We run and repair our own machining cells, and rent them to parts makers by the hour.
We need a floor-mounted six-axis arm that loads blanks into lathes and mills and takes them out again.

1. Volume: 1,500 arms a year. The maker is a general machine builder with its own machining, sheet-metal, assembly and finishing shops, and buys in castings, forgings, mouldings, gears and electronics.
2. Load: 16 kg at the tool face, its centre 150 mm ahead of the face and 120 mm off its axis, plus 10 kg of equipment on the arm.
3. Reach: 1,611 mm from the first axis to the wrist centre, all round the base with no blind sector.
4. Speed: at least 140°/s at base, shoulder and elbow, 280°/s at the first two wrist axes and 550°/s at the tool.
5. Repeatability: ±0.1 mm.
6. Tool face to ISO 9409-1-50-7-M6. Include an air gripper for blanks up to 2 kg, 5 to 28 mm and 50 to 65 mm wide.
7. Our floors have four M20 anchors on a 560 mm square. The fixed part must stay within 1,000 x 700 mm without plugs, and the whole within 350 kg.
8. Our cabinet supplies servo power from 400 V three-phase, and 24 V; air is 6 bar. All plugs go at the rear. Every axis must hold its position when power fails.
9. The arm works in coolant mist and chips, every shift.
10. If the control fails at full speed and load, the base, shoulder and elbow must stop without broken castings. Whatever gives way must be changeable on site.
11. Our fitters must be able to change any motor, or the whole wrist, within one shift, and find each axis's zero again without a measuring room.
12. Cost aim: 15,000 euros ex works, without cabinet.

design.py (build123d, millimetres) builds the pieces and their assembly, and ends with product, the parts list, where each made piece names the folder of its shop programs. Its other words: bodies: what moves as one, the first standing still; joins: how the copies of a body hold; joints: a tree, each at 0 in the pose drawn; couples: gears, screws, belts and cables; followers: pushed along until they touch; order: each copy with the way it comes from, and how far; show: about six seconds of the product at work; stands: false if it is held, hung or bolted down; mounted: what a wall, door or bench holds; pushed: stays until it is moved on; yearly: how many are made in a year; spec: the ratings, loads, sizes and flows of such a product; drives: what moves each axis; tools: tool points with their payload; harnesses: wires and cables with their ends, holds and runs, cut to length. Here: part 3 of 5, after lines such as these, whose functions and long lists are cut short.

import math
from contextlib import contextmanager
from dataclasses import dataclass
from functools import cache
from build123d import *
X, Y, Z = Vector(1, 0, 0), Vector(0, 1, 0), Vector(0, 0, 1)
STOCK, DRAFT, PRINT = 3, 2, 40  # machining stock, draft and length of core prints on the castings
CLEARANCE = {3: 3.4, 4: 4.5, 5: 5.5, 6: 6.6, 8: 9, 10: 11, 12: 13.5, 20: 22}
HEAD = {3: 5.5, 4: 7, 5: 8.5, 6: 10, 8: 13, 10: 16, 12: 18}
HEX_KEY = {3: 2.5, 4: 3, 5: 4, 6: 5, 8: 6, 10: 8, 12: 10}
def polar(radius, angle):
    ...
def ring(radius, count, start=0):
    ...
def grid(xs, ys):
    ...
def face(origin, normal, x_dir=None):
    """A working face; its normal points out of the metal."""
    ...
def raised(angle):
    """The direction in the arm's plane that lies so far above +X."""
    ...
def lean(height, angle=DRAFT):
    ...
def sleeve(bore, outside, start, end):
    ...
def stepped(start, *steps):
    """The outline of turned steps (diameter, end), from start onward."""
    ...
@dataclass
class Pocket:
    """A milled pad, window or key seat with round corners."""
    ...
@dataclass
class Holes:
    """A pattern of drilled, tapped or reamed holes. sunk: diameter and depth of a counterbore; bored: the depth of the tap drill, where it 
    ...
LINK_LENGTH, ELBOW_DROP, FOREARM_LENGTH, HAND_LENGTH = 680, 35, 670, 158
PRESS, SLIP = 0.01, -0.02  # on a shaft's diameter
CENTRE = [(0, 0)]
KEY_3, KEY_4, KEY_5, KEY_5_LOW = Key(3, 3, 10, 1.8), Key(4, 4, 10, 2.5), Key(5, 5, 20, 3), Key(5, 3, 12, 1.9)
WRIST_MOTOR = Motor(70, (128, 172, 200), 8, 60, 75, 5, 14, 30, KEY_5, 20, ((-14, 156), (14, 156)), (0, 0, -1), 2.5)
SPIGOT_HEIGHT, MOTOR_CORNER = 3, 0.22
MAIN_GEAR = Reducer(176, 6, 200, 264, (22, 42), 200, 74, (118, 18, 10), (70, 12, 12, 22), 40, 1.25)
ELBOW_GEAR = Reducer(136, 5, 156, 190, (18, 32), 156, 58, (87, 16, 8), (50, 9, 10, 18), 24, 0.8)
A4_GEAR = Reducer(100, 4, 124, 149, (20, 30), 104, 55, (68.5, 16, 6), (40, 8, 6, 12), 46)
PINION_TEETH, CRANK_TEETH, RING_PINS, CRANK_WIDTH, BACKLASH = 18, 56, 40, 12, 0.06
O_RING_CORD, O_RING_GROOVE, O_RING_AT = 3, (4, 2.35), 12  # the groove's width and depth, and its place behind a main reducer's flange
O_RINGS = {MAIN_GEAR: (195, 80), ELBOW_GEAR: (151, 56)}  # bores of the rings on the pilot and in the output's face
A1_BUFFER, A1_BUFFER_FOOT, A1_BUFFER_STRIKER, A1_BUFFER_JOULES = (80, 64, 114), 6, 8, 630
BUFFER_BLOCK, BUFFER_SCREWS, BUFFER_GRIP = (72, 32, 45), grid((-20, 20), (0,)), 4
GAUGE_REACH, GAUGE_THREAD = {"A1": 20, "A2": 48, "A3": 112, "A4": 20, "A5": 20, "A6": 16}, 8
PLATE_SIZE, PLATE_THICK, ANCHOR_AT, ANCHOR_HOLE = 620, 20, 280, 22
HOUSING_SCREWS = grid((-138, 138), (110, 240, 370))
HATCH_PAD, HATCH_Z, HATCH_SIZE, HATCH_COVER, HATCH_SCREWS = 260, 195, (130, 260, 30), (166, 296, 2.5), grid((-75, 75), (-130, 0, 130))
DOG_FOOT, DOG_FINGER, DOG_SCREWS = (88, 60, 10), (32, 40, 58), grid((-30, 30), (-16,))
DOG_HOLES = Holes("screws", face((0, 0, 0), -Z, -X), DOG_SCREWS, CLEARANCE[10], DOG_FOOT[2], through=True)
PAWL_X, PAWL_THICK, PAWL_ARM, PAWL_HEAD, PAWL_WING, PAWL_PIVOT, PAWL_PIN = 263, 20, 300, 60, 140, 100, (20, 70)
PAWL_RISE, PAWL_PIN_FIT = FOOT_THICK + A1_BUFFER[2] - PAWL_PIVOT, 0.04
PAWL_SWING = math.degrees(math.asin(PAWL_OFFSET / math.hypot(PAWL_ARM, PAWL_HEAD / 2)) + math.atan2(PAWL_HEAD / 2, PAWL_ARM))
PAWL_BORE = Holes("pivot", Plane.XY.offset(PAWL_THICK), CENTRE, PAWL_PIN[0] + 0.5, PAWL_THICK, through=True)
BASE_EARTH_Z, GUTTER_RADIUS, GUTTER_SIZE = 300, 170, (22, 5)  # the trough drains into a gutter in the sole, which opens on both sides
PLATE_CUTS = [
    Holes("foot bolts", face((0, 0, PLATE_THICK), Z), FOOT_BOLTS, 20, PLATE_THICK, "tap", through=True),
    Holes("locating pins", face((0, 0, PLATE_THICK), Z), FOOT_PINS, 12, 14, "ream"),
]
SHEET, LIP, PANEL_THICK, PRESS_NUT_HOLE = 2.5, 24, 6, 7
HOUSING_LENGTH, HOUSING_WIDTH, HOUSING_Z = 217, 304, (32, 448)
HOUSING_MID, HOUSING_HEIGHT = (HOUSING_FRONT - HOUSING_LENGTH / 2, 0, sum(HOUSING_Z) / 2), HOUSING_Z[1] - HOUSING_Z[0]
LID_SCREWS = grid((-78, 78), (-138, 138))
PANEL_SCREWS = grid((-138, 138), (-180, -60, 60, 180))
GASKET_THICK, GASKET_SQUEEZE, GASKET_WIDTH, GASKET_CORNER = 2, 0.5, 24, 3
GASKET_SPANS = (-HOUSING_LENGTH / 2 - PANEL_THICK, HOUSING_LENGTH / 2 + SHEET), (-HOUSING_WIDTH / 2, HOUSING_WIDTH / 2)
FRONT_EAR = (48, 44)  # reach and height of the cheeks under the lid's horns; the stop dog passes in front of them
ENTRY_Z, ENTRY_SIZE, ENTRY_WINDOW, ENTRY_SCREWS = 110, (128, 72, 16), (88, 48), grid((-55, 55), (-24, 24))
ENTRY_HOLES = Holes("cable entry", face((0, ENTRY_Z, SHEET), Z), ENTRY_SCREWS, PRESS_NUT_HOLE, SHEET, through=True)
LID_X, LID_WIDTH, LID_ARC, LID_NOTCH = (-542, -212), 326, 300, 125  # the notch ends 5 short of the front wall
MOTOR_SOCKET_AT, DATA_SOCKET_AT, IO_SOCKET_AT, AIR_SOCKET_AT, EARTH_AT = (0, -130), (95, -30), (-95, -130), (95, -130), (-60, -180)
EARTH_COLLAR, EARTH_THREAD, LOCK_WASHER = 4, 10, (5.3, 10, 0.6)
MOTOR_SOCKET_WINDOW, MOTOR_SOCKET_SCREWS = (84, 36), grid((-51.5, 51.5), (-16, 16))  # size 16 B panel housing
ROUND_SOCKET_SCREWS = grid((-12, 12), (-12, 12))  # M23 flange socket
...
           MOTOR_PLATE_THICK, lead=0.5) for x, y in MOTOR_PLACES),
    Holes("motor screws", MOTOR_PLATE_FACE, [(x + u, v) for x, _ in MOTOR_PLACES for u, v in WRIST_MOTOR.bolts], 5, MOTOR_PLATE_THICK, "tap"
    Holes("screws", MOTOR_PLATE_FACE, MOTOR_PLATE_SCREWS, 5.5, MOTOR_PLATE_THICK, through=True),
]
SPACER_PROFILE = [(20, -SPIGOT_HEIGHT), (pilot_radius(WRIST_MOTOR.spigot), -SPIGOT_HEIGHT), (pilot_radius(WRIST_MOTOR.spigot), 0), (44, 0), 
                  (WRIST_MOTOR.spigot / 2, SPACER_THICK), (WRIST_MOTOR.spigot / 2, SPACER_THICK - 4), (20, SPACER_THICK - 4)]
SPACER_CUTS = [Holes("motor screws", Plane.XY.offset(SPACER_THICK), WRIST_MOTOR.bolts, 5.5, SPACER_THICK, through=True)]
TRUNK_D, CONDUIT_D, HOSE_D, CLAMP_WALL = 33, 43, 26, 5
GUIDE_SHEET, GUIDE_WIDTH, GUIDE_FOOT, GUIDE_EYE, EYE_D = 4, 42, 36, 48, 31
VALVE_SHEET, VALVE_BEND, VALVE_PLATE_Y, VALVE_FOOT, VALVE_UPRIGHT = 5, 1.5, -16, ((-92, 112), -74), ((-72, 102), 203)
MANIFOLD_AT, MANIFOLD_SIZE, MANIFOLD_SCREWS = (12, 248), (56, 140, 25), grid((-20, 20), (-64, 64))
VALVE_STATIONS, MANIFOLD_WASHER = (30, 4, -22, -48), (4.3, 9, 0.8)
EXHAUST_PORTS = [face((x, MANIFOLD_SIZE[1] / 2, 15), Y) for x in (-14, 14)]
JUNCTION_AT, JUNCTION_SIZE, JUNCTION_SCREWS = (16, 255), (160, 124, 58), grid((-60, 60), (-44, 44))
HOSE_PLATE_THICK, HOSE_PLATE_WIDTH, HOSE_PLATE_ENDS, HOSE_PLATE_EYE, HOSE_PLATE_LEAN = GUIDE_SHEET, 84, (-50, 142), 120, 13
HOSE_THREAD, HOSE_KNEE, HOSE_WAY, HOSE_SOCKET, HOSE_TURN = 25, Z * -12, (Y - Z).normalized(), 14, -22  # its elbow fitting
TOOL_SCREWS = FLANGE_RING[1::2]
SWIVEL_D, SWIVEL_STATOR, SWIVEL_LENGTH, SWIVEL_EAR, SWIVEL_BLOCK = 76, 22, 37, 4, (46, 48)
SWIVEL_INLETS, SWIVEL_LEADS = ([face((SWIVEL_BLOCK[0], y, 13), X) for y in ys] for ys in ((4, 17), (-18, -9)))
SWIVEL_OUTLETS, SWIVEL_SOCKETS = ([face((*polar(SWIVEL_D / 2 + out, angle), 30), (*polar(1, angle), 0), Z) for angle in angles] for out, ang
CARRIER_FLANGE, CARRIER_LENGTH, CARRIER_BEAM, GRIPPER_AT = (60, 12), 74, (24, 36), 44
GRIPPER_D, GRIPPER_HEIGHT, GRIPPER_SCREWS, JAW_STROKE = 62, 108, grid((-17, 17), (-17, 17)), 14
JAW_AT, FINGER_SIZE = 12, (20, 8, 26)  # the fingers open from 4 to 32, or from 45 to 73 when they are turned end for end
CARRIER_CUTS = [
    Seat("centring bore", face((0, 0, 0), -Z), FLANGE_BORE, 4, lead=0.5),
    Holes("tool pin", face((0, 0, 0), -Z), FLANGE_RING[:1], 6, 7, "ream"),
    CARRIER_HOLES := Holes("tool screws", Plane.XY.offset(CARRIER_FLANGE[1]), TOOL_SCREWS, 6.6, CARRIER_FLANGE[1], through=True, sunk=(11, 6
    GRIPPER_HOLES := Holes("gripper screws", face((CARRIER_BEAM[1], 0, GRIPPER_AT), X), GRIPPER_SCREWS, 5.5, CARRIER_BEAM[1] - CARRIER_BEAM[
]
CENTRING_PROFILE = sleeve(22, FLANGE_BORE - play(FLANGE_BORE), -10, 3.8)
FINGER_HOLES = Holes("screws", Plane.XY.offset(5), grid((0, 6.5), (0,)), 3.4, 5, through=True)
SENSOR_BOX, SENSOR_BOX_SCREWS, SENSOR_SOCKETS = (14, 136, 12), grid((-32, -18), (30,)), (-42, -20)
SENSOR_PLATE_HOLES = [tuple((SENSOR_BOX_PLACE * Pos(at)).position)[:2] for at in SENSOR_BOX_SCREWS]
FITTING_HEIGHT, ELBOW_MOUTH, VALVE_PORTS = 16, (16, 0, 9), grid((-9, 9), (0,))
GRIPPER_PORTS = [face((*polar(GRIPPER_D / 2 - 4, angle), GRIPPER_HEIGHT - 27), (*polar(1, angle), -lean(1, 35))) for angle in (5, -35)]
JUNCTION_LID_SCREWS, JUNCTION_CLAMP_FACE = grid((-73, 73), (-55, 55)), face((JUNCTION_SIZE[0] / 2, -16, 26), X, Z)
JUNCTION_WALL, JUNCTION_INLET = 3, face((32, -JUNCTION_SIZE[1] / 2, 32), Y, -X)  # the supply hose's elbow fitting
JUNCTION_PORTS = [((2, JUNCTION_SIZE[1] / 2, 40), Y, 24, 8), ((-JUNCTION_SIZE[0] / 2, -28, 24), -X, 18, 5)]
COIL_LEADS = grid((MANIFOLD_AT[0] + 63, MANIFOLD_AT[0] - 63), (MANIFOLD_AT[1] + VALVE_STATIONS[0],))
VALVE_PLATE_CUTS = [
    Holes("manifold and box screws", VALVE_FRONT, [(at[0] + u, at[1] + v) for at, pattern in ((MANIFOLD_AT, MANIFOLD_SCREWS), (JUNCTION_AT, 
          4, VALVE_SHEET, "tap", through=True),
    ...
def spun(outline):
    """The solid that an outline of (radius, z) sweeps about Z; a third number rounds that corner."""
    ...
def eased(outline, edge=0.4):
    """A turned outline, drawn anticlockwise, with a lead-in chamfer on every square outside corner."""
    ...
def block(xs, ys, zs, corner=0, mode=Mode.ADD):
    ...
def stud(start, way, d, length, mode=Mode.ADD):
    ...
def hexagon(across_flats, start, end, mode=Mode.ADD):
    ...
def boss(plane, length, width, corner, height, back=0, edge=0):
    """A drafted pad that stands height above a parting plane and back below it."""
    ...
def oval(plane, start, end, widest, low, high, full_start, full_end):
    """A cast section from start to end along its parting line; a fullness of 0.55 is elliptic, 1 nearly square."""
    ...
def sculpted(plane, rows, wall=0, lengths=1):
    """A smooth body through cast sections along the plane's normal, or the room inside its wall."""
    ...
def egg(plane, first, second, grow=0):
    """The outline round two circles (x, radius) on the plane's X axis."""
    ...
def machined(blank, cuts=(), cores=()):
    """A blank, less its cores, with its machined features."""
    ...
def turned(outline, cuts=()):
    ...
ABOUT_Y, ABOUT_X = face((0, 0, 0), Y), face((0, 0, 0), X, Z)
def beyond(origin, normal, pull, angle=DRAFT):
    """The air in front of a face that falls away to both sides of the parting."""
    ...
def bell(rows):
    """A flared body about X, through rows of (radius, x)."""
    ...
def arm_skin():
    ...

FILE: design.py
@cache
def arm_cores():
    with BuildPart() as room:
        add(sculpted(ABOUT_X, ARM_ROWS, ARM_WALL, lengths=4))
        block((BULKHEAD[1], 300), (-100, 100), (-200, ARM_TOP - 20), mode=Mode.INTERSECT)
        stud((0, A3_SEAT + 37, 0), -Y, 2 * ELBOW_RADIUS - 10, 60, Mode.SUBTRACT)
        block((ELBOW_DRAIN[0] - 9, ELBOW_DRAIN[0] + 9), (-40, 9), (ELBOW_DRAIN[1] - 9, ARM_TOP), 8, Mode.SUBTRACT)
        with Locations(Pos(0, 0, -ELBOW_DROP) * ABOUT_X.location):
            funnel = [(20, BULKHEAD[1] - 7), (SHAFT_WAY / 2, BULKHEAD[1] - 1), (SHAFT_WAY / 2, 200)]
            add(spun([(0, ARM_REAR), (20, ARM_REAR), *funnel, (46, 200), (46, 340), (54, 382), (54, ARM_FRONT + PRINT), (0, ARM_FRONT + PRINT + 3)]))
        with BuildSketch(ARM_REAR_FACE.offset(PRINT)):
            RectangleRounded(*BELT_ROOM, 34)
        extrude(amount=ARM_REAR - PRINT - BULKHEAD[0] + 2)
        add(boss(WINDOW_FACE.offset(-WINDOW_FACE.origin.Y), *WINDOW_SIZE, WINDOW_FACE.origin.Y + PRINT / 2))
    return (room.part,)


def make_arm_housing():
    return machined(arm_skin(), ARM_CUTS, arm_cores())


def body_section(x, half, bottom, top, below, above):
    """A drafted section; a squareness of 0 gives an ellipse, and 1 a tight corner."""
    with BuildSketch(Plane.YZ.offset(x)) as section:
        with BuildLine():
            for side, height, square, way in ((1, top, above, 1), (-1, top, above, -1), (-1, bottom, below, 1), (1, bottom, below, -1)):
                poles = [(1, 0), *((u + square * (1 - u), v + square * (1 - v)) for u, v in ROUND_CORNER), (0, 1)]
                Bezier(*[(side * u * (half - lean(abs(v * height), BODY_DRAFT)), v * height) for u, v in poles[::way]])
        make_face()
    return section.sketch


@cache
def wrist_body_skin():
    sections = [body_section(*row) for row in BODY_ROWS]
    crown = split(sections[-1], Plane.XZ)
    with BuildPart() as skin:
        loft(sections)
        revolve(crown, Axis.Z, 180)
        add(beyond((BODY_REAR - 5, 0, 0), -X, Z), mode=Mode.SUBTRACT)
    return skin.part


@cache
def wrist_body_cores():
    (radius, half), end = GEAR_ROOM, HEAD_HALF + 20
    with BuildPart() as room:
        add(spun([(0, -end), (14, -end), (15, -half), (radius, -half, 8), (radius, half, 8), (27, half), (26, end), (0, end)]))
        stud((NOSE_BEARING_AT - 3, 0, 0), X, 34, 20, Mode.SUBTRACT)
        with Locations(ABOUT_X):
            add(spun([(0, BODY_REAR - PRINT - 1), (QUILL_PILOT / 2 - STOCK, BODY_REAR - PRINT), (QUILL_PILOT / 2 - STOCK, 0), (0, 0)]))
    return (room.part,)


def make_wrist_body():
    return machined(wrist_body_skin(), BODY_CUTS, wrist_body_cores())


@cache
def fork_skin():
    with BuildPart() as skin:
        add(sculpted(Plane.XY, FORK_ROWS))
        add(bell(NOSE_ROWS))
        for way, reach in ((X, FORK_NOSE), (Z, FORK_TOP), (-Z, -FORK_BOTTOM)):
            add(beyond(way * (reach + 4), way, Y), mode=Mode.SUBTRACT)
    return skin.part


@cache
def fork_cores():
    tip, (x, y), (front, half) = FORK_THROAT
    side = FORK_RADIUS + 20
    with BuildPart() as throat:
        with BuildSketch():
            with BuildLine():
                nose = ThreePointArc((x, -y), tip, (x, y))
                TangentArc(nose @ 1, (front, half), tangent=nose % 1)
                TangentArc(nose @ 0, (front, -half), tangent=-(nose % 0))
                Polyline((front, half), (front, side), (-side, side), (-side, -side), (front, -side), (front, -half))
            make_face()
        extrude(amount=FORK_GAP, both=True)
        for level, blend in zip((0, -1), THROAT_BLENDS):
            fillet(throat.edges().filter_by(GeomType.CIRCLE).group_by(Axis.Z)[level], blend)
        add(spun([(0, -FORK_GAP), (HEAD_RADIUS + 1.5, -FORK_GAP, 12), (HEAD_RADIUS + 1, FORK_GAP), (0, FORK_GAP)]))
        add(spun([(0, FORK_BOTTOM - 26), (33, FORK_BOTTOM - 25), (33, 0), (38, 0), (38, FORK_TOP + 25), (0, FORK_TOP + 26)]))
    with BuildPart() as gear_room:
        with Locations((SECOND_SHAFT, 0, 0)):
            add(spun([(0, FORK_BOTTOM - 26), (14, FORK_BOTTOM - 25), (14, -24), (19.5, -22), (19.5, 21, 8), (0, 21)]))
        stud((SECOND_SHAFT, 0, 0), X, 28, 70)
    return throat.part, gear_room.part


def make_tilting_housing():
    return machined(fork_skin(), FORK_CUTS, fork_cores())


def cover_dome(wall, top, edge):
    _, start, end, widest, low, high, *full = FORK_ROWS[0]
    with BuildPart() as dome:
        insets = [(z, wall + lean(z, COVER_TAPER)) for z in (-STOCK, top)]
        loft([oval(Plane.XY.offset(z), start + inset, end - inset, widest, low + inset, high - inset, *full) for z, inset in insets])
        fillet(dome.faces().sort_by(Axis.Z)[-1].edges(), edge)
    return dome.part


@cache
def belt_cover_skin():
    return cover_dome(0, COVER_HEIGHT, COVER_EDGE)


@cache
def belt_cover_cores():
    with BuildPart() as room:
        add(cover_dome(COVER_WALL, COVER_ROOM, COVER_EDGE - COVER_WALL))
        for x, y in COVER_SCREWS:
            outward = Vector(x - min(max(x, 0), SECOND_SHAFT), y).normalized()
            with BuildSketch(face(Vector(x, y, -STOCK) + outward * 6, Z, outward)):
                SlotOverall(27, 15)
            extrude(amount=COVER_HEIGHT, mode=Mode.SUBTRACT)
        stud((SECOND_SHAFT, 0, -STOCK), Z, 54.6, COVER_GRIP + STOCK + 0.5)
        extrude(egg(Plane.XY.offset(-STOCK), (0, 34), (SECOND_SHAFT, 20)), -20, taper=COVER_TAPER)
    return (room.part,)

def make_belt_cover():
    return machined(belt_cover_skin(), COVER_CUTS, belt_cover_cores())


# ---------------------------------------------------------------- turned, toothed and milled pieces


def half_tooth(module, teeth, radius, backlash):
    """Half the angle, in degrees, that a 20 degree involute tooth spans at a radius."""
    pressure = math.radians(20)
    there = math.acos(min(module * teeth / 2 * math.cos(pressure) / radius, 1))
    return math.degrees((math.pi / 2 - backlash / module) / teeth + math.tan(pressure) - pressure - math.tan(there) + there)


def cut_spur_teeth(module, teeth, start, end):
    root, tip = module * (teeth / 2 - 1.25), module * (teeth / 2 + 1.25)
    foot = max(root + 0.05, module * teeth / 2 * math.cos(math.radians(20)))
    flank = [polar(r, 180 / teeth - half_tooth(module, teeth, r, BACKLASH)) for r in (root, foot, (foot + tip) / 2, tip)]
    other = [(x, -y) for x, y in flank]
    with BuildSketch() as gap:
        with BuildLine():
            ThreePointArc(*flank[1:])
            ThreePointArc(*other[1:])
            Polyline(flank[1], flank[0], other[0], other[1])
            Line(flank[3], other[3])
        make_face()
    with BuildSketch(Plane.XY.offset(start)) as gaps:
        with PolarLocations(0, teeth, 180 / teeth):
            add(gap.sketch)
    extrude(gaps.sketch, end - start, dir=Z, mode=Mode.SUBTRACT)


def pinion(profile, cuts, gear, teeth_z):
    with BuildPart() as piece:
        add(turned(profile, cuts))
        cut_spur_teeth(gear.module, PINION_TEETH, *teeth_z)
    return piece.part


def make_main_pinion():
    return pinion(MAIN_PINION_PROFILE, MAIN_PINION_CUTS, MAIN_GEAR, MAIN_PINION_Z)


def make_elbow_pinion():
    return pinion(ELBOW_PINION_PROFILE, ELBOW_PINION_CUTS, ELBOW_GEAR, ELBOW_PINION_Z)


def on_back_cone(gear, height, scale=1):
    """(radius, z) so many modules above the pitch cone at the heel, drawn toward the apex by scale."""
    return scale * (gear.cone + height * gear.module) / math.sqrt(2), scale * (height * gear.module - gear.cone) / math.sqrt(2)


def mitre_profile(gear):
    toe, below = 1 - gear.width / gear.cone, -DEDENDUM - 0.25
    heel_root, toe_root = on_back_cone(gear, below), on_back_cone(gear, below, toe)
    return [(gear.fitted_bore / 2, -gear.back), (gear.nose / 2, -gear.back), (gear.hub / 2, 1.5 - gear.back), (gear.hub / 2, heel_root[1]), heel_root,
            on_back_cone(gear, ADDENDUM), on_back_cone(gear, ADDENDUM, toe), toe_root, (gear.fitted_bore / 2, toe_root[1])]


def mitre_flank(gear, count=7):
    """Points from root to tip at the heel, on the +Y flank of the gap that lies on +X (Tredgold's form)."""
    virtual, points = gear.teeth * math.sqrt(2), []
    for k in range(count):
        height = -DEDENDUM + (ADDENDUM + DEDENDUM + 0.1) * k / (count - 1)
        r, z = on_back_cone(gear, height)
        angle = 180 / gear.teeth - math.sqrt(2) * half_tooth(gear.module, virtual, gear.cone + height * gear.module, MITRE_BACKLASH)
        points.append(Vector(*polar(r, angle), z))
    return points


def mitre(gear):
    pitch_line = Vector(1, 0, -1).normalized()
    with BuildPart() as gap:
        for reach in (gear.cone - gear.width - 1, gear.cone + 1):
            across = face(pitch_line * reach, pitch_line, Y)
            flank = [tuple(across.to_local_coords(p * (reach / p.dot(pitch_line))))[:2] for p in mitre_flank(gear)]
            other = [(-u, v) for u, v in flank]
            with BuildSketch(across):
                with BuildLine():
                    Spline(*flank)
                    Spline(*other)
                    Line(flank[0], other[0])
                    Line(flank[-1], other[-1])
                make_face()
        loft(ruled=True)
    with BuildPart() as piece:
        add(turned(mitre_profile(gear), [gear.key.way_in(gear.bore, -gear.back, 0)]))
        with PolarLocations(0, gear.teeth, 180 / gear.teeth):
            add(gap.part, mode=Mode.SUBTRACT)
    return piece.part


def make_a6_bevel_gear():
    return mitre(SMALL_MITRE)


def make_a5_driving_bevel():
    return mitre(DRIVING_MITRE)


def make_a5_driven_bevel():
    return mitre(DRIVEN_MITRE)


def pulley_profile(wheel):
    mouth, floor = [], wheel.width
    if wheel.recess:
        floor -= wheel.recess[1]
        mouth = stepped(wheel.width, (wheel.recess[0], floor))
    return [(wheel.bore / 2, -wheel.back), (wheel.hub / 2, -wheel.back), (wheel.hub / 2, -PULLEY_FLANGE), (wheel.rim, -PULLEY_FLANGE), (wheel.rim, 0),
            (wheel.tip, 0), (wheel.tip, wheel.width), *mouth, (wheel.bore / 2, floor)]


def pulley_cuts(wheel):
    cuts = [wheel.key.way_in(wheel.bore, -wheel.back, wheel.width)]
    if wheel.set_screw == "hub":
        cuts.append(Holes("set screw", face((-wheel.hub / 2, 0, 8 - wheel.back), -X), CENTRE, 5, wheel.hub / 2 - wheel.bore / 2 + 1, "tap", through=True))
    if wheel.set_screw == "groove":
        way = Vector(polar(1, wheel.teeth // 4 * 360 / wheel.teeth))
        cuts.append(Holes("set screw", face(way * wheel.tip + Z * wheel.width / 2, way, Z), CENTRE, 4, wheel.tip - wheel.bore / 2 + 1, "tap", through=True))
    return cuts


def pulley(wheel):
    with BuildPart() as piece:
        add(turned(pulley_profile(wheel), pulley_cuts(wheel)))
        with BuildSketch():
            with PolarLocations(wheel.tip - GROOVE_DEPTH + 2, wheel.teeth):
                SlotOverall(4, 2 * GROOVE_RADIUS)
        extrude(amount=wheel.width, mode=Mode.SUBTRACT)
    return piece.part


def make_a4_motor_pulley():
    return pulley(A4_MOTOR_PULLEY)


def make_a4_shaft_pulley():
    return pulley(A4_SHAFT_PULLEY)


def make_a5_motor_pulley():
    return pulley(A5_MOTOR_PULLEY)


def make_a5_shaft_pulley():
    return pulley(A5_SHAFT_PULLEY)


def make_a6_first_pulley():
    return pulley(A6_FIRST_PULLEY)


def make_a6_second_pulley():
    return pulley(A6_SECOND_PULLEY)


def make_belt_washer():
    return turned(BELT_WASHER_PROFILE)


def make_column_hub():
    return turned(HUB_PROFILE, HUB_CUTS)


def make_wrist_root():
    return turned(ROOT_PROFILE, ROOT_CUTS + ROOT_SIDE_CUTS)


def make_wrist_collar():
    return turned(COLLAR_PROFILE, COLLAR_CUTS)


def make_wrist_cap():
    return turned(CAP_PROFILE, CAP_CUTS)


def make_nose_ring():
    return turned(NOSE_RING_PROFILE, NOSE_RING_CUTS)


def make_tool_flange():
    return turned(FLANGE_PROFILE, FLANGE_CUTS)


def make_trunnion():
    return turned(TRUNNION_PROFILE, [TRUNNION_HOLES])


def make_bearing_cartridge():
    return turned(CARTRIDGE_PROFILE, [CARTRIDGE_HOLES])


def make_shaft_quill():
    return turned(QUILL_PROFILE, [QUILL_HOLES])


def make_quill_spacer():
    return turned(QUILL_SPACER_PROFILE)


def make_cross_shaft():
    return turned(CROSS_SHAFT_PROFILE, CROSS_SHAFT_CUTS)


def make_a4_shaft():
    return turned(OUTER_PROFILE, OUTER_CUTS)


def make_a5_shaft():
    return turned(MIDDLE_PROFILE, MIDDLE_CUTS)


def make_a6_shaft():
    return turned(INNER_PROFILE, INNER_CUTS)


def make_motor_spacer():
    return turned(SPACER_PROFILE, SPACER_CUTS)


def make_centring_ring():
    return turned(CENTRING_PROFILE)


def make_motor_plate():
    with BuildPart() as plate:
        with BuildSketch():
            RectangleRounded(*MOTOR_PLATE_SIZE)
        extrude(amount=MOTOR_PLATE_THICK)
    return machined(plate.part, MOTOR_PLATE_CUTS)


def make_gripper_carrier():
    side, thick = CARRIER_FLANGE
    with BuildPart() as carrier:
        block((-side / 2, CARRIER_BEAM[1]), (-side / 2, side / 2), (0, thick))
        block(CARRIER_BEAM, (-side / 2, side / 2), (thick, CARRIER_LENGTH))
    return machined(carrier.part, CARRIER_CUTS)


def make_stop_dog():
    (length, width, thick), (along, across, height) = DOG_FOOT, DOG_FINGER
    with BuildPart() as dog:
        block((-length / 2, length / 2), (-width / 2, width / 2), (0, thick))
        block((-along / 2, along / 2), (width / 2 - across, width / 2), (0, height))
    return machined(dog.part, [DOG_HOLES])


def make_finger():
    length, width, height = FINGER_SIZE
    with BuildPart() as finger:
        block((-length / 2, length / 2), (-width / 2, width / 2), (0, FINGER_HOLES.depth))
        block((-length / 2, 6 - length / 2), (-width / 2, width / 2), (0, height))
    return machined(finger.part, [FINGER_HOLES])


# ---------------------------------------------------------------- plate and sheet pieces


def pierce(points, d, plane=Plane.XY, depth=PLATE_THICK):
    with Locations(*[plane.location * Pos(x, y) for x, y in points]):
        Cylinder(d / 2, 2 * depth, mode=Mode.SUBTRACT)


def fold_up(corner, outward, length, height, thick, inside=1):
    """A flange bent up by a right angle; corner: the middle of its outer heel; inside: the bend's radius in thicknesses."""
    heel = (inside + 1) * thick
    with BuildSketch(face(corner, Vector(outward).cross(Z), outward).offset(-length / 2)) as section:
        with BuildLine():
            outer = CenterArc((-heel, heel), heel, -90, 90)
            inner = CenterArc((-heel, heel), heel - thick, -90, 90)
            Polyline(outer @ 1, (0, height), (-thick, height), inner @ 1)
            Line(inner @ 0, outer @ 0)
        make_face()
    extrude(section.sketch, length, dir=Vector(outward).cross(Z))


def make_floor_plate():
    half = PLATE_SIZE / 2
    with BuildPart() as plate:
        block((-half, half), (-half, half), (0, PLATE_THICK), 30)
        pierce(grid((-ANCHOR_AT, ANCHOR_AT), (-ANCHOR_AT, ANCHOR_AT)), ANCHOR_HOLE)
    return machined(plate.part, PLATE_CUTS)


def make_trailing_stop():
    """The head is undercut, so that the dog pushes it squarely and is not lifted; each wing lands flat on its buffer."""
    root, tip = PAWL_WING - A1_BUFFER[0] / 2 - 12, PAWL_WING + A1_BUFFER[0] / 2
    wing = [tuple(Vector(x, y).rotate(Axis.Z, -PAWL_SWING))[:2] for x, y in ((PAWL_RISE + 22, tip), (PAWL_RISE, tip), (PAWL_RISE, root), (-46, 20))]
    half = [(PAWL_ARM, PAWL_HEAD / 2), (PAWL_ARM - 34, 18), (150, 40), *wing]
    with BuildPart() as pawl:
        with BuildSketch() as plan:
            Polygon(*half, *[(x, -y) for x, y in half[::-1]], align=None)
            fillet(plan.vertices().filter_by(lambda v: 100 < v.X < PAWL_ARM and abs(v.Y) < root), 30)
            fillet(plan.vertices().filter_by(lambda v: v.X < 100 and abs(v.Y) < root), 20)
        extrude(amount=PAWL_THICK)
    return machined(pawl.part, [PAWL_BORE])


def make_housing_side():
    length, height = HOUSING_LENGTH, HOUSING_HEIGHT
    with BuildPart() as side:
        block((2 * SHEET - length / 2, length / 2 - 2 * SHEET), (2 * SHEET - height / 2, height / 2 - 2 * SHEET), (0, SHEET))
        for way in (1, -1):
            fold_up(X * way * length / 2, X * way, height - 4 * SHEET, LIP, SHEET)
            fold_up(Y * way * height / 2, Y * way, length - 4 * SHEET, LIP, SHEET)
    return machined(side.part, SIDE_CUTS)


def make_housing_front():
    """Its inner face lies on z = 0; the cheeks are bent toward the base."""
    half, (reach, height), (length, width) = HOUSING_WIDTH / 2, FRONT_EAR, ENTRY_WINDOW
    with BuildPart() as front:
        block((-half, half), HOUSING_Z, (0, SHEET))
        for way in (1, -1):
            fold_up((way * (half + 2 * SHEET), HOUSING_Z[1] - height / 2, 0), X * way, height, reach, SHEET)
        block((-length / 2, length / 2), (ENTRY_Z - width / 2, ENTRY_Z + width / 2), (0, SHEET), 6, Mode.SUBTRACT)
        pierce(HOUSING_SCREWS, CLEARANCE[6])
        pierce([(0, BASE_EARTH_Z)], CLEARANCE[5])
    return machined(front.part, [ENTRY_HOLES])


def make_lid_gasket():
    with BuildPart() as gasket:
        block(*GASKET_SPANS, (0, GASKET_THICK), GASKET_CORNER)
        block(*((low + GASKET_WIDTH, high - GASKET_WIDTH) for low, high in GASKET_SPANS), (0, GASKET_THICK), GASKET_CORNER, Mode.SUBTRACT)
        pierce(LID_SCREWS, CLEARANCE[5])
    return gasket.part


def make_housing_floor():
    with BuildPart() as floor:
        block((-HOUSING_LENGTH / 2, HOUSING_LENGTH / 2), (-HOUSING_WIDTH / 2, HOUSING_WIDTH / 2), (0, SHEET), 3)
        pierce(LID_SCREWS, CLEARANCE[5])
    return floor.part


def make_housing_lid():
    with BuildPart() as lid:
        with BuildSketch() as plan:
            with Locations((sum(LID_X) / 2, 0)):
                Rectangle(LID_X[1] - LID_X[0], LID_WIDTH)
            with Locations((LID_NOTCH - LID_ARC, 0)):
                Circle(LID_NOTCH, mode=Mode.SUBTRACT)
            Circle(SKIRT_RADIUS + 4, mode=Mode.SUBTRACT)
            fillet(plan.vertices(), 8)
        extrude(amount=SHEET)
        pierce([(HOUSING_MID[0] + x, y) for x, y in LID_SCREWS], CLEARANCE[5])
    return lid.part


def make_socket_panel():
    (x, y), (length, width) = MOTOR_SOCKET_AT, MOTOR_SOCKET_WINDOW
    with BuildPart() as panel:
        block((-HOUSING_WIDTH / 2, HOUSING_WIDTH / 2), (-HOUSING_HEIGHT / 2, HOUSING_HEIGHT / 2), (0, PANEL_THICK), 3)
        block((x - length / 2, x + length / 2), (y - width / 2, y + width / 2), (0, PANEL_THICK), 2, Mode.SUBTRACT)
        for points, d in ((PANEL_SCREWS, CLEARANCE[5]), ([DATA_SOCKET_AT, IO_SOCKET_AT], 20.5), ([AIR_SOCKET_AT], 16.5)):
            pierce(points, d)
    return machined(panel.part, PANEL_CUTS)


def make_board_shield():
    length, width, height = SHIELD_SIZE
    with BuildPart() as shield:
        block((2 - length / 2, length / 2 - 2), (-width / 2, width / 2), (0, 1))
        for way in (1, -1):
            fold_up(X * way * length / 2, X * way, width, height, 1)
        pierce(SHIELD_SCREWS, CLEARANCE[3])
    return shield.part


def make_resolver_board():
    with BuildPart() as board:
        block((-BOARD_SIZE[0] / 2, BOARD_SIZE[0] / 2), (-BOARD_SIZE[1] / 2, BOARD_SIZE[1] / 2), (0, BOARD_THICK))
        pierce(BOARD_HOLES, 3.2)
    return board.part


def shim(pilot, flange, screws):
    with BuildPart() as piece:
        add(make_ring(pilot + 0.4, flange, SHIM))
        pierce(screws, CLEARANCE[4])
    return piece.part


def make_quill_shim():
    return shim(QUILL_PILOT, QUILL_FLANGE, QUILL_SCREWS)


def make_cartridge_shim():
    return shim(CARTRIDGE_PILOT, CARTRIDGE_FLANGE, CARTRIDGE_SCREWS)


def flat_cover(size, screws):
    length, width, thick = size
    with BuildPart() as cover:
        block((-length / 2, length / 2), (-width / 2, width / 2), (0, thick), 10)
        pierce(screws, CLEARANCE[5])
    return cover.part


def make_hatch_cover():
    return flat_cover(HATCH_COVER, HATCH_SCREWS)


def make_window_cover():
    return flat_cover(WINDOW_COVER, WINDOW_SCREWS)


def make_gauge_bar():
    ends, width, thick = GAUGE_BAR
    with BuildPart() as bar:
        block(ends, (-width / 2, width / 2), (0, thick), 5)
    return machined(bar.part, GAUGE_BAR_CUTS)


def make_hose_guide():
    t, half = GUIDE_SHEET, GUIDE_WIDTH / 2
    with BuildPart() as guide:
        block((-GUIDE_FOOT, -2 * t), (-half, half), (0, t))
        fold_up((0, 0, 0), X, GUIDE_WIDTH, GUIDE_EYE + half, t)
        fillet(guide.edges().filter_by(Axis.X).group_by(Axis.Z)[-1], 19)
        fillet(guide.edges().filter_by(Axis.Z).group_by(Axis.X)[0], 6)
        pierce([(0, GUIDE_EYE)], EYE_D, Plane.YZ, t)
        pierce(GUIDE_HOLES, CLEARANCE[5])
    return guide.part


def make_valve_plate():
    t, ((x0, x1), front), ((u0, u1), height) = VALVE_SHEET, VALVE_FOOT, VALVE_UPRIGHT
    with BuildPart() as plate:
        block((x0, x1), (front, VALVE_PLATE_Y - (VALVE_BEND + 1) * t), (0, t))
        fillet(plate.edges().filter_by(Axis.Z), 5)
        fold_up(((u0 + u1) / 2, VALVE_PLATE_Y, 0), Y, u1 - u0, height, t, VALVE_BEND)
        fillet(plate.edges().filter_by(Axis.Y).group_by(Axis.Z)[-1], 8)
    return machined(plate.part, VALVE_PLATE_CUTS)


def make_hose_plate():
    half = HOSE_PLATE_WIDTH / 2
    with BuildPart() as plate:
        block(HOSE_PLATE_ENDS, (-half, half), (0, HOSE_PLATE_THICK), 8)
        for points, d in ((CENTRE, FLANGE_REGISTER + 2), ([(HOSE_PLATE_EYE, 0)], HOSE_THREAD + 0.5), (SENSOR_PLATE_HOLES, CLEARANCE[4])):
            pierce(points, d)
        pierce(NOSE_SCREWS, CLEARANCE[4], Plane.XY.rotated((0, 0, HOSE_PLATE_LEAN)))
    return plate.part

# ---------------------------------------------------------------- bought pieces


def shank(d, length):
    tip = min(0.12 * d, 0.6)
    return [(0, -length), (d / 2 - tip, -length), (d / 2, tip - length), (d / 2, 0)]


def make_screw(d, length):
    """ISO 4762."""
    with BuildPart() as screw:
        add(spun(shank(d, length) + [(HEAD[d] / 2, 0), (HEAD[d] / 2, 0.9 * d), (HEAD[d] / 2 - 0.09 * d, d), (0, d)]))
        hexagon(HEX_KEY[d], 0.45 * d, d, Mode.SUBTRACT)
    return screw.part


def make_foot_bolt():
    with BuildPart() as bolt:
        hexagon(30, 0, 12.5)
        add(spun([(0, 0), (15, 0), (17.4, 1.9), (17.4, 10.6), (15, 12.5), (0, 12.5)]), mode=Mode.INTERSECT)
        add(spun(shank(20, 45) + [(0, 0)]))
    return bolt.part


def make_set_screw(d):
    with BuildPart() as screw:
        add(spun(shank(d, SET_SCREW_LENGTH) + [(0, 0)]))
        hexagon(d / 2, -2.4, 0, Mode.SUBTRACT)
    return screw.part


def make_ring(bore, outside, width):
    return spun(sleeve(bore, outside, 0, width))


def make_o_ring(bore, cord=O_RING_CORD):
    with BuildPart() as seal:
        Torus((bore + cord) / 2, cord / 2)
    return seal.part


def make_dowel(d, length):
    return spun(eased(sleeve(0, d, 0, length), 0.6))


def make_shaft_bush():
    """Drawn free."""
    return turned(sleeve(BUSH_BORE + 0.04, BUSH_D + 0.04, -BUSH_LENGTH, 0))


def make_key(key):
    with BuildPart() as piece:
        with BuildSketch():
            SlotOverall(key.length, key.width)
        extrude(amount=key.height)
    return piece.part


def make_bearing_ring(name, outer):
    """The row of balls and both seals go with the outer ring."""
    bore, outside, width = BEARINGS[name]
    track, race, rim = (bore / 2 + share * (outside - bore) + 0.05 * outer for share in (0.08, 0.16, 0.39))
    groove = [(race, 0.25 * width), (track, 0.4 * width), (track, 0.6 * width), (race, 0.75 * width)]
    if outer:
        return spun([(race, 0.3), (rim, 0.3), (rim, 0), (outside / 2, 0, 0.3), (outside / 2, width, 0.3), (rim, width), (rim, width - 0.3), (race, width - 0.3), *groove[::-1]])
    return spun([(bore / 2, 0), (race, 0), *groove, (race, width), (bore / 2, width)])


def make_lip_seal(bore, outside, width):
    """Drawn free: the lip stands into the shaft, and the rubber case into its bore."""
    a, b = bore / 2, outside / 2 + 0.1
    return spun([(a + 0.3, 0), (b, 0), (b, width), (b - (b - a) / 3, width), (b - (b - a) / 3, width / 3), (a + (b - a) / 3, width / 3), (a + (b - a) / 4, 0.8 * width),
                 (a, 0.8 * width), (a - 0.1 * (b - a), 0.65 * width)])


def make_plug(d, head):
    """Screw plug with a hexagon socket."""
    with BuildPart() as plug:
        add(spun(shank(d, 8) + [(head / 2, 0), (head / 2, d / 2, 1.5), (0, d / 2)]))
        hexagon(d / 2, 0.5, d / 2, Mode.SUBTRACT)
    return plug.part


def make_buffer(d, height):
    return spun(shank(6, 8) + [(d / 2, 0), (d / 2, height, 1.5), (0, height)])


def make_buffer_block(size, foot):
    """Polyurethane, bonded to a steel foot that its screws bear on."""
    length, width, height = size
    with BuildPart() as pad:
        block((-length / 2, length / 2), (-width / 2, width / 2), (0, height), 4)
        chamfer(pad.faces().sort_by(Axis.Z)[-1].edges(), 2)
    return machined(pad.part, [Holes("screws", Plane.XY.offset(height), BUFFER_SCREWS, CLEARANCE[6], height, through=True, sunk=(11, height - foot))])


def make_drain_cap():
    return spun([(0, -8), (10.5, -8), (11.04, -6), (11.04, 0), (19, 0), (19, 9, 5), (0, 9)])


def make_cable_entry():
    """Two halves that close round the trunk, with a sealing insert; drawn shut."""
    length, width, height = ENTRY_SIZE
    with BuildPart() as entry:
        block((-length / 2, length / 2), (-width / 2, width / 2), (0, height), 6)
        pierce(CENTRE, TRUNK_D)
        pierce(ENTRY_SCREWS, CLEARANCE[5])
    return entry.part


def make_gauge_cartridge(reach):
    """Drawn with its cap on and its pin sprung back; the mastering gauge pushes the pin out by up to 6."""
    with BuildPart() as gauge:
        pin = [(0, -reach), (1.5, 2 - reach), (1.5, 5 - reach), (3, 5 - reach), (3, -7)]
        add(spun(pin + shank(GAUGE_THREAD, 7)[1:] + [(5, 0), (5, 11, 1), (0, 11)]))
        hexagon(12, 0, 4)
    return gauge.part


def make_press_nut():
    knurl = PRESS_NUT_HOLE / 2 + 0.04
    return spun([(2.5, 0.1 - SHEET), (knurl, 0.1 - SHEET), (knurl, 0), (4.5, 0), (4.5, 3.8), (2.5, 3.8)])


def make_earth_stud():
    with BuildPart() as post:
        add(spun(shank(5, EARTH_THREAD) + [(2.5, 14), (0, 14)]))
        hexagon(10, 0, EARTH_COLLAR)
    return post.part


def make_earth_nut():
    """ISO 4032 M5."""
    with BuildPart() as nut:
        hexagon(8, 0, 4.7)
        add(spun([(2.5, 0), (4, 0), (4.7, 0.5), (4.7, 4.2), (4, 4.7), (2.5, 4.7)]), mode=Mode.INTERSECT)
    return nut.part


def make_grommet():
    return spun([(2, -VALVE_SHEET - 3), (4.7, -VALVE_SHEET - 3), (4.7, 0), (6.5, 0), (6.5, 1.5), (2, 1.5)])


def make_hose_grommet():
    """Its ribs sit in the hose's corrugations; the bore is drawn smooth."""
    bore, groove, lip = HOSE_D / 2, EYE_D / 2 + 0.1, EYE_D / 2 + 1.5
    return spun([(bore, -2), (lip, -2), (lip, 0), (groove, 0), (groove, GUIDE_SHEET), (lip, GUIDE_SHEET), (lip, GUIDE_SHEET + 2), (bore, GUIDE_SHEET + 2)])


def make_spacer(length):
    """M3 hexagon spacer, male and female."""
    with BuildPart() as spacer:
        hexagon(5.5, 0, length)
        add(spun(shank(3, 6) + [(0, 0)]))
        stud((0, 0, length), -Z, 3, 7, Mode.SUBTRACT)
    return spacer.part


def make_clamp(bore, height, slope):
    """Hinged conduit support, drawn shut; its screw lies under the conduit."""
    with BuildPart() as clamp:
        way = raised(slope)
        stud(Z * height - way * 10, way, bore + 2 * CLAMP_WALL, 20)
        block((-10, 10), (-13, 13), (0, height))
        stud(Z * height - way * 40, way, bore, 80, Mode.SUBTRACT)
        stud((0, 0, 0), Z, CLEARANCE[6], 10, Mode.SUBTRACT)
        stud((0, 0, 4), Z, 11.5, 100, Mode.SUBTRACT)
    return clamp.part


def make_hose_elbow():
    """Its shoulder lies on z = 0, and its thread toward +Z."""
    with BuildPart() as elbow:
        for d, ends, mode in ((HOSE_D + 6, (-4, HOSE_SOCKET + 6), Mode.ADD), (HOSE_THREAD - 4, (12, HOSE_SOCKET + 7), Mode.SUBTRACT)):
            with BuildLine() as path:
                FilletPolyline(Z * ends[0], HOSE_KNEE, HOSE_KNEE + HOSE_WAY * ends[1], radius=18)
            with BuildSketch(Plane.XY.offset(ends[0])) as section:
                Circle(d / 2)
            if mode is Mode.ADD:
                hexagon(HOSE_D + 7, -4, 0)
                stud((0, 0, 0), Z, HOSE_THREAD, 10)
            sweep(section.sketch, path.line, mode=mode)
        stud(HOSE_KNEE + HOSE_WAY * (HOSE_SOCKET - 6), HOSE_WAY, HOSE_D, 14, Mode.SUBTRACT)
    return elbow.part


def make_elbow_nut():
    with BuildPart() as nut:
        hexagon(32, 0, 5)
        pierce(CENTRE, HOSE_THREAD)
    return nut.part


def motor_section(motor, start, end, corner, inset=0):
    with BuildSketch(Plane.XY.offset(start)) as section:
        Rectangle(motor.square - inset, motor.square - inset)
        chamfer(section.vertices(), corner * motor.square)
        fillet(section.vertices(), 3)
    extrude(section.sketch, end - start)


def motor_screw_ways(motor, d, start, end):
    with BuildSketch(Plane.XY.offset(start)) as ways:
        with Locations(*motor.bolts):
            if motor.slide:
                SlotCenterToCenter(2 * motor.slide, d, rotation=90)
            else:
                Circle(d / 2)
    extrude(ways.sketch, end - start, mode=Mode.SUBTRACT)


def clear_motor_screws(motor):
    motor_screw_ways(motor, HEAD[motor.bolt] + 3, motor.flange, motor.ends[2])


def make_motor_stator(motor):
    with BuildPart() as case:
        motor_section(motor, 0, motor.flange, 0.08)
        motor_section(motor, motor.flange, motor.ends[0], MOTOR_CORNER, 2)
        add(spun(eased(sleeve(0, motor.spigot + SLIP, -SPIGOT_HEIGHT, 1))))
        clear_motor_screws(motor)
        motor_screw_ways(motor, CLEARANCE[motor.bolt], 0, motor.flange)
        pierce(CENTRE, motor.shaft + 1.1, depth=300)
        stud((0, 0, 22), Z, round(0.5 * motor.square) + 1, motor.ends[0] - 36, Mode.SUBTRACT)
        if motor.sockets[0][1] < motor.ends[0]:
            motor_socket(motor, 0)
    return case.part


def motor_socket(motor, k):
    """An angled round socket."""
    mouth, way, d = motor.socket(k), Vector(motor.mouth), motor.socket_d
    stud(mouth - way * d, -X, d - 3, d)
    with Locations(face(mouth, -way)):
        add(spun([(0, 0), (d / 2, 0), (d / 2, 1.55 * d, d / 4), (0, 1.55 * d)]))


def make_motor_brake(motor):
    with BuildPart() as brake:
        motor_section(motor, motor.ends[0], motor.ends[1], MOTOR_CORNER)
        clear_motor_screws(motor)
        pierce(CENTRE, motor.shaft + 3, depth=300)
        stud((0, 0, motor.ends[0]), Z, round(0.6 * motor.square) + 2, 12.3, Mode.SUBTRACT)
        for k, (_, z) in enumerate(motor.sockets):
            if z > motor.ends[0]:
                motor_socket(motor, k)
    return brake.part


def make_motor_resolver(motor):
    with BuildPart() as cap:
        motor_section(motor, motor.ends[1], motor.ends[2], MOTOR_CORNER, 3)
        chamfer(cap.faces().sort_by(Axis.Z)[-1].edges(), 2.5)
        clear_motor_screws(motor)
        stud((0, 0, motor.ends[1]), Z, 33, 16, Mode.SUBTRACT)
    return cap.part


def make_motor_rotor(motor):
    """Shaft with its key, magnets, brake disc and resolver rotor."""
    r, magnets, disc, (stator, brake, _) = motor.shaft / 2 + 0.5, round(0.5 * motor.square) / 2, round(0.6 * motor.square) / 2, motor.ends
    with BuildPart() as rotor:
        add(spun(shank(motor.shaft, motor.shaft_length) + [(r, 0), (r, 22.1), (magnets, 22.1), (magnets, stator - 14.1), (r, stator - 14.1), (r, stator + 6),
                 (disc, stator + 6), (disc, stator + 12), (r, stator + 12), (r, brake + 2), (16, brake + 2), (16, brake + 14), (0, brake + 14)]))
        with Locations(motor.key.on(motor.shaft, 5 + motor.key.length / 2 - motor.shaft_length)):
            add(make_key(motor.key))
        if motor is not WRIST_MOTOR:
            stud((0, 0, -motor.shaft_length), Z, motor.bolt, 19, Mode.SUBTRACT)
    return rotor.part


def reducer_race(gear):
    """Radius and heights of the output bearing, and the size of the lip seal in front of it."""
    step = min((gear.body - gear.output) / 2 - 1.2, 7)
    seal = (gear.output, gear.output + 2 * step, 3 + round(step / 2))
    return gear.output / 2 + step, gear.nose + seal[2] + 2, gear.flange_z[1] - 2, seal


def make_reducer_case(gear):
    (race, low, high, seal), r, (z0, z1) = reducer_race(gear), gear.output / 2 + 0.05, gear.flange_z
    pilot = (gear.pilot + SLIP) / 2
    rear = [((gear.pin_ring if gear.module else gear.bore / 2) + 0.05, z) for z in (gear.length, high)]
    with BuildPart() as case:
        add(spun([(race, gear.nose), (gear.body / 2 - 0.5, gear.nose), (gear.body / 2, gear.nose + 0.5), (gear.body / 2, z0), (gear.flange / 2, z0, 1), (gear.flange / 2, z1),
                  (pilot, z1), (pilot, gear.length - 1), (pilot - 1, gear.length), *rear, (race, high), (race, low), (r, low), (r, low - 2), (race, low - 2)]))
        pierce(gear.case_ring, CLEARANCE[gear.bolts[2]], depth=z1)
        if gear in O_RINGS:
            width, depth = O_RING_GROOVE
            add(spun(sleeve(2 * (pilot - depth), gear.flange, z1 + O_RING_AT - width / 2, z1 + O_RING_AT + width / 2)), mode=Mode.SUBTRACT)
    return case.part


def make_reducer_output(gear):
    (race, low, high, _), r = reducer_race(gear), (gear.output + SLIP) / 2
    bearing = [(r - 0.5, 0), (r, 0.5), (r, low + 0.05), (race - 0.05, low + 0.05), (race - 0.05, high - 0.05)]
    with BuildPart() as output:
        if gear.module:
            add(spun([(gear.bore / 2, 0), *bearing, (gear.pin_ring, high - 0.05), (gear.pin_ring, gear.length), (gear.bore / 2, gear.length)]))
            with Locations(*[(x, y, gear.length / 2) for x, y in ring(gear.crank_radius, 3)]):
                Cylinder(gear.module * (CRANK_TEETH / 2 + 1) + 1, CRANK_WIDTH + 0.2, mode=Mode.SUBTRACT)
                Cylinder(8 * gear.module + 0.05, gear.length - 12, mode=Mode.SUBTRACT)
            (width, depth), middle = O_RING_GROOVE, O_RINGS[gear][1] + O_RING_CORD
            add(make_ring(middle - width, middle + width, depth), mode=Mode.SUBTRACT)
        else:
            hollow = 14 if gear is A4_GEAR else 12  # an anvil backs the input through it while the bevel gear is pressed on
            add(spun([(hollow, 0), *bearing, (r - 6, high - 0.05), (r - 6, gear.taps[3] + 2), (hollow, gear.taps[3] + 2)]))
        pierce(gear.output_ring, gear.taps[2], depth=gear.taps[3])
    return output.part


def make_crank_gear(gear):
    with BuildPart() as crank:
        Cylinder(gear.module * (CRANK_TEETH / 2 + 1), CRANK_WIDTH)
        cut_spur_teeth(gear.module, CRANK_TEETH, -CRANK_WIDTH / 2, CRANK_WIDTH / 2)
        Cylinder(8 * gear.module, gear.length - 13)
    return crank.part


def make_reducer_input(gear, driver=None, reach=0):
    """The input cam, with a keyed stub for a bevel gear whose apex lies at reach, or a hollow keyed hub."""
    cam, low, high, r = gear.output / 2 - 6.3, gear.taps[3] + 2.1, reducer_race(gear)[2] - 0.1, gear.bore / 2
    with BuildPart() as shaft:
        if driver:
            shoulder = reach - driver.back
            add(spun([(0, low), (cam, low), (cam, high), (r, high), (r, shoulder), ((driver.bore + PRESS) / 2, shoulder),
                      ((driver.bore + PRESS) / 2, shoulder + 11.5), (driver.bore / 2 - 0.5, shoulder + 12), (0, shoulder + 12)]))
            with Locations(driver.key.on(driver.bore, shoulder + 5.5)):
                add(make_key(driver.key))
        else:
            floor = gear.length - 2
            add(spun([(13, low), (cam, low), (cam, high), (r, high), (r, floor + 22), (18, floor + 22), (17.5, floor + 21.5), (17.5, floor), (13, floor)]))
            KEY_5_LOW.way_in(35, floor, floor + 22).cut()
    return shaft.part


def belt_line(wheels):
    """The outline round wheels (centre, radius) in anticlockwise order; a negative radius presses on it from outside."""
    normals = [(b - a).normalized().rotate(Axis.Z, -math.degrees(math.acos((r - s) / (b - a).length))) for (a, r), (b, s) in zip(wheels, wheels[1:] + wheels[:1])]
    with BuildSketch(Plane.XY.offset(0.5)) as outline:
        with BuildLine():
            for k, (centre, r) in enumerate(wheels):
                span = Line(wheels[k - 1][0] + normals[k - 1] * wheels[k - 1][1], centre + normals[k - 1] * r)
                TangentArc(span @ 1, centre + normals[k] * r, tangent=span % 1)
        make_face()
    return outline.sketch


def make_belt(first, second, distance, idlers=()):
    """The belt's back; its teeth are left out."""
    with BuildPart() as belt:
        for grow, mode in ((BELT_BACK, Mode.ADD), (0, Mode.SUBTRACT)):
            wheels = [(Vector(), first.tip + grow), (X * distance, second.tip + grow), *((Vector(at), grow - BELT_BACK - IDLER_D / 2) for at in idlers)]
            extrude(belt_line(wheels), first.belt, dir=Z, mode=mode)
    return belt.part


def make_idler_bush():
    low = FORK_BOTTOM - A6_BELT_Z - 0.05
    high = low + A6_FIRST_PULLEY.width + 0.1
    with BuildPart() as bush:
        add(spun([(0, 0), *stepped(0, (IDLER_FOOT, low - 2), (IDLER_COLLAR, low), (IDLER_JOURNAL, high), (IDLER_COLLAR, IDLER_HEIGHT)), (0, IDLER_HEIGHT)]))
        pierce([(IDLER_THROW, 0)], 4.2, depth=IDLER_HEIGHT)
        stud((IDLER_THROW, 0, IDLER_GRIP), Z, 8, IDLER_HEIGHT - IDLER_GRIP, Mode.SUBTRACT)
    return bush.part


def make_coupling():
    with BuildPart() as coupling:
        add(spun(eased([(7, 0), (13, 0), (13, 41), (5, 41), (5, 26), (7, 26)])))
        KEY_5.way_in(14, 0, 26).cut()
        KEY_3.way_in(10, 26, 41).cut()
        stud((-13, 0, 12), X, 5, 8, Mode.SUBTRACT)
    return coupling.part


def make_motor_socket():
    with BuildPart() as socket:
        block((-58, 58), (-22, 22), (0, 4), 4)
        block((-46, 46), (-21, 21), (4, 29), 4)
        block((-41, 41), (-17, 17), (14, 29), 2, Mode.SUBTRACT)
        block((-40, 40), (-17, 17), (-18, 0), 2)
        pierce(MOTOR_SOCKET_SCREWS, CLEARANCE[4])
    return socket.part


def make_round_socket():
    with BuildPart() as socket:
        block((-16, 16), (-16, 16), (0, 3), 3)
        add(spun([(0, -16), (10, -16), (10, 1), (11.5, 1), (11.5, 22), (9.5, 22), (9.5, 10), (0, 10)]))
        pierce(ROUND_SOCKET_SCREWS, CLEARANCE[3])
    return socket.part


def make_bulkhead_union():
    with BuildPart() as union:
        stud((0, 0, -16), Z, 16, 34)
        hexagon(19, 0, 5)
        pierce(CENTRE, 6)
    return union.part


def make_union_nut():
    with BuildPart() as nut:
        hexagon(21, 0, 5)
        pierce(CENTRE, 16)
    return nut.part


def make_fitting(thread, body):
    """Push-in air fitting."""
    with BuildPart() as fitting:
        add(spun(shank(thread, 5) + [(body / 2 - 0.5, 0), (body / 2 - 0.5, FITTING_HEIGHT), (0, FITTING_HEIGHT)]))
        hexagon(body, 0, 5)
        pierce(CENTRE, thread / 2)
    return fitting.part


def make_elbow_fitting():
    """Swivelling push-in elbow; its tube leaves along +X."""
    with BuildPart() as fitting:
        add(spun(shank(5, 5) + [(4.5, 0), (4.5, ELBOW_MOUTH[2] + 6), (0, ELBOW_MOUTH[2] + 6)]))
        hexagon(10, 0, 3)
        stud((1, 0, ELBOW_MOUTH[2]), X, 10, ELBOW_MOUTH[0] - 1)
        stud((0, 0, ELBOW_MOUTH[2] + 2), -Z, 2.5, 20, Mode.SUBTRACT)
        stud((-2, 0, ELBOW_MOUTH[2]), X, 3, 20, Mode.SUBTRACT)
    return fitting.part


def make_manifold():
    width, length, height = MANIFOLD_SIZE
    with BuildPart() as manifold:
        block((-width / 2, width / 2), (-length / 2, length / 2), (0, height))
        chamfer(manifold.edges().filter_by(Axis.Y).group_by(Axis.Z)[-1], 2)
        pierce(MANIFOLD_SCREWS, CLEARANCE[4], depth=height)
        stud((0, length / 2, 15), -Y, 10, length - 12, Mode.SUBTRACT)
        for port in EXHAUST_PORTS:
            stud(port.origin, -Y, 5, length - 12, Mode.SUBTRACT)
        stud((0, VALVE_STATIONS[0], 15), Z, 5, 20, Mode.SUBTRACT)
    return manifold.part


def make_silencer():
    with BuildPart() as silencer:
        add(spun(shank(5, 5) + [(4.8, 0), (4.8, 4), (4, 16, 1), (0, 16)]))
        hexagon(10, 0, 4)
        stud((0, 0, -5), Z, 2.5, 17, Mode.SUBTRACT)
    return silencer.part


def make_valve():
    with BuildPart() as valve:
        block((-30, 30), (-11, 11), (0, 30), 2)
        pierce(VALVE_PORTS, 5, Plane.XY.offset(30), 12)
    return valve.part


def make_solenoid():
    with BuildPart() as coil:
        block((30, 78), (-11, 11), (0, 30), 3)
        block((50, 76), (-12, 12), (-22, 0), 3)
        stud((78, 0, 15), X, 14, 7)
    return coil.part


def make_blanking_plate():
    with BuildPart() as plate:
        block((-20, 20), (-11, 11), (0, 5), 2)
        for x in (-13, 13):
            stud((x, 0, 5), Z, 5.5, 2)
    return plate.part


def make_junction_box():
    """Die-cast enclosure with its terminal strip and glands."""
    length, height, depth = JUNCTION_SIZE
    with BuildPart() as box:
        block((-length / 2, length / 2), (-height / 2, height / 2), (0, depth), 6)
        for place, way, d, _ in JUNCTION_PORTS:
            stud(place, way, d, 16)
        block(*((JUNCTION_WALL - side / 2, side / 2 - JUNCTION_WALL) for side in (length, height)), (JUNCTION_WALL, depth), 3, Mode.SUBTRACT)
        for x, y in JUNCTION_LID_SCREWS:
            stud((x, y, 0), Z, 11, depth)
        pierce(JUNCTION_LID_SCREWS, 4, Plane.XY.offset(depth), 12)
        block((-10, 10), (-52, -14), (3, 36))
        stud(JUNCTION_CLAMP_FACE.origin, -X, 14, 12)
        stud(JUNCTION_CLAMP_FACE.origin, -X, 6, 10, Mode.SUBTRACT)
        for place, way, _, bore in JUNCTION_PORTS:
            stud(Vector(place) - way * 4, way, bore, 20, Mode.SUBTRACT)
        stud(JUNCTION_INLET.origin, Y, HOSE_THREAD + 0.5, JUNCTION_WALL, Mode.SUBTRACT)
        pierce(JUNCTION_SCREWS, CLEARANCE[4])
        pierce([(JUNCTION_AT[0] - x, z - JUNCTION_AT[1]) for x, z in COIL_LEADS], 9)
    return box.part


def make_junction_lid():
    length, height, _ = JUNCTION_SIZE
    with BuildPart() as lid:
        block((-length / 2, length / 2), (-height / 2, height / 2), (0, 3), 6)
        pierce(JUNCTION_LID_SCREWS, CLEARANCE[4])
    return lid.part


def make_sensor_box():
    """A slim bar with two M8 sockets below, on a foot."""
    height, length, depth = SENSOR_BOX
    foot_x, foot_y = SENSOR_BOX_SCREWS[0]
    with BuildPart() as box:
        block((-height / 2, height / 2), (-length / 2, length / 2), (0, depth), 3)
        block((foot_x - 6, 0), (foot_y - 7, foot_y + 7), (0, 7), 3)
        for y in SENSOR_SOCKETS:
            stud((-height / 2, y, depth / 2), -X, 10, 5)
        pierce(SENSOR_BOX_SCREWS, 4)
    return box.part


def make_swivel_stator():
    reach, width = SWIVEL_BLOCK
    with BuildPart() as stator:
        stud((0, 0, 0), Z, SWIVEL_D, SWIVEL_STATOR)
        block((0, reach), (-width / 2, width / 2), (0, SWIVEL_STATOR), 1)
        for x, y in NOSE_SCREWS:
            stud((x, y, 0), Z, 12, SWIVEL_EAR)
        pierce(CENTRE, FLANGE_REGISTER, depth=SWIVEL_STATOR)
        pierce(NOSE_SCREWS, CLEARANCE[4])
        for port in SWIVEL_INLETS:
            stud(port.origin, -X, 5, 8, Mode.SUBTRACT)
    return stator.part


def make_swivel_rotor():
    """Its sealed air galleries and slip rings are left out."""
    with BuildPart() as rotor:
        steps = stepped(-5, (FLANGE_BORE + SLIP, 0), (FLANGE_REGISTER - 0.1, SWIVEL_STATOR + 0.5), (SWIVEL_D, SWIVEL_LENGTH))
        add(spun(eased([(0, -5), *steps, *stepped(SWIVEL_LENGTH, (FLANGE_BORE, SWIVEL_LENGTH - 10)), (0, SWIVEL_LENGTH - 10)])))
        pierce(TOOL_SCREWS, CLEARANCE[6], depth=SWIVEL_LENGTH)
        Pocket("pin slot", face(FLANGE_RING[0], -Z), 8, 6, depth=12).cut()
        pierce(FLANGE_RING[:1], 6, Plane.XY.offset(SWIVEL_LENGTH), 12)
        for port in SWIVEL_OUTLETS:
            stud(port.origin, port.z_dir, 13, 5, Mode.SUBTRACT)
            stud(port.origin, -port.z_dir, 5, 8, Mode.SUBTRACT)
        for socket in SWIVEL_SOCKETS:
            stud(socket.origin, -socket.z_dir, 10, 5)
    return rotor.part


def jaw_section(start, end, play, mode=Mode.ADD):
    block((start, end), (-9 - play, 9 + play), (GRIPPER_HEIGHT - 12 - play, GRIPPER_HEIGHT - 6 + play), mode=mode)
    block((JAW_AT - 6, end), (-6 - play, 6 + play), (GRIPPER_HEIGHT - 7, GRIPPER_HEIGHT + 4), mode=mode)


def gripper_spigot(mode):
    block((-22, 22), (-15, 15), (GRIPPER_HEIGHT - 22, GRIPPER_HEIGHT - 18), 6, mode)


def make_gripper_cylinder():
    with BuildPart() as body:
        stud((0, 0, 0), Z, GRIPPER_D, GRIPPER_HEIGHT - 18)
        gripper_spigot(Mode.SUBTRACT)
        pierce(GRIPPER_SCREWS, 5, depth=12)
        for port in GRIPPER_PORTS:
            stud(port.origin, port.z_dir, 13, 12, Mode.SUBTRACT)
            stud(port.origin, -port.z_dir, 5, 8, Mode.SUBTRACT)
    return body.part


def make_gripper_guide():
    with BuildPart() as slot:
        jaw_section(0, JAW_AT + 10 + JAW_STROKE, 0.05)
        block((0, JAW_AT + 10), (-6.5, 6.5), (GRIPPER_HEIGHT - 16.5, GRIPPER_HEIGHT - 12))
    with BuildPart() as guide:
        add(spun(eased(sleeve(0, GRIPPER_D, GRIPPER_HEIGHT - 18, GRIPPER_HEIGHT), 1)))
        gripper_spigot(Mode.ADD)
        with PolarLocations(0, 2):
            add(slot.part, mode=Mode.SUBTRACT)
    return guide.part


def make_gripper_jaw():
    with BuildPart() as jaw:
        jaw_section(0.5, JAW_AT + 10, 0)
        block((0.5, JAW_AT), (0.2, 6), (GRIPPER_HEIGHT - 13, GRIPPER_HEIGHT - 12))
        block((-JAW_STROKE - 2, JAW_AT), (0.2, 6), (GRIPPER_HEIGHT - 16, GRIPPER_HEIGHT - 12.4))  # its rack
        pierce([(JAW_AT + x, y) for x, y in FINGER_HOLES.points], 3, Plane.XY.offset(GRIPPER_HEIGHT + 4), 7)
    return jaw.part


# ---------------------------------------------------------------- what is made and what is bought

ORANGE, BLACK = "#ee7d18 paint", "#1c1c1e paint"
CAST, BAR, BENDING = "aluminium A356-T6", "aluminium 6061-T6", "aluminium 5052-H32"
MILD, SHAFTING, GEARING = "mild steel S235", "alloy steel 42CrMo4", "case-hardening steel 16MnCr5"
PIECES = {name: {"folder": name.lower().replace(" ", "_"), "material": material, "finish": finish} for names, material, finish in (
    (["Floor plate", "Hatch cover", "Housing side", "Housing front", "Housing floor", "Housing lid", "Socket panel"], MILD, BLACK),
    (["Trailing stop"], "steel C45", BLACK),
    (["Lid gasket"], "foam", "black rubber"),
    (["Base"], CAST, BLACK),
    (["Column", "Link arm", "Arm housing", "Wrist body", "Tilting housing", "Belt cover"], CAST, ORANGE),
    (["Wrist root", "Wrist collar", "Wrist cap", "Motor plate", "Window cover", "Gauge bar", "Nose ring"], BAR, ORANGE),
    (["Motor spacer", "Gripper carrier"], BAR, "black anodised aluminium"),
    (["Column hub", "Shaft quill", "Belt washer"], BAR, "aluminium"),
    ([f"{axis} pulley" for axis in ("A4 motor", "A4 shaft", "A5 motor", "A5 shaft", "A6 first", "A6 second")] + ["Finger"], "aluminium 7075-T6", "aluminium"),
    (["Main pinion", "Elbow pinion", "A6 bevel gear", "A5 driving bevel", "A5 driven bevel"], GEARING, "steel"),
    (["A4 shaft", "A5 shaft", "A6 shaft", "Cross shaft", "Tool flange"], SHAFTING, "steel"),
    (["Trunnion", "Bearing cartridge", "Stop dog", "Centring ring", "Quill spacer"], "steel C45", "blackened steel"),
    (["Quill shim", "Cartridge shim"], "stainless steel 304", "steel"),
    (["Hose guide", "Valve plate", "Hose plate", "Board shield"], BENDING, "aluminium"),
    (["Resolver board"], "FR4", "green plastic"),
) for name in names}
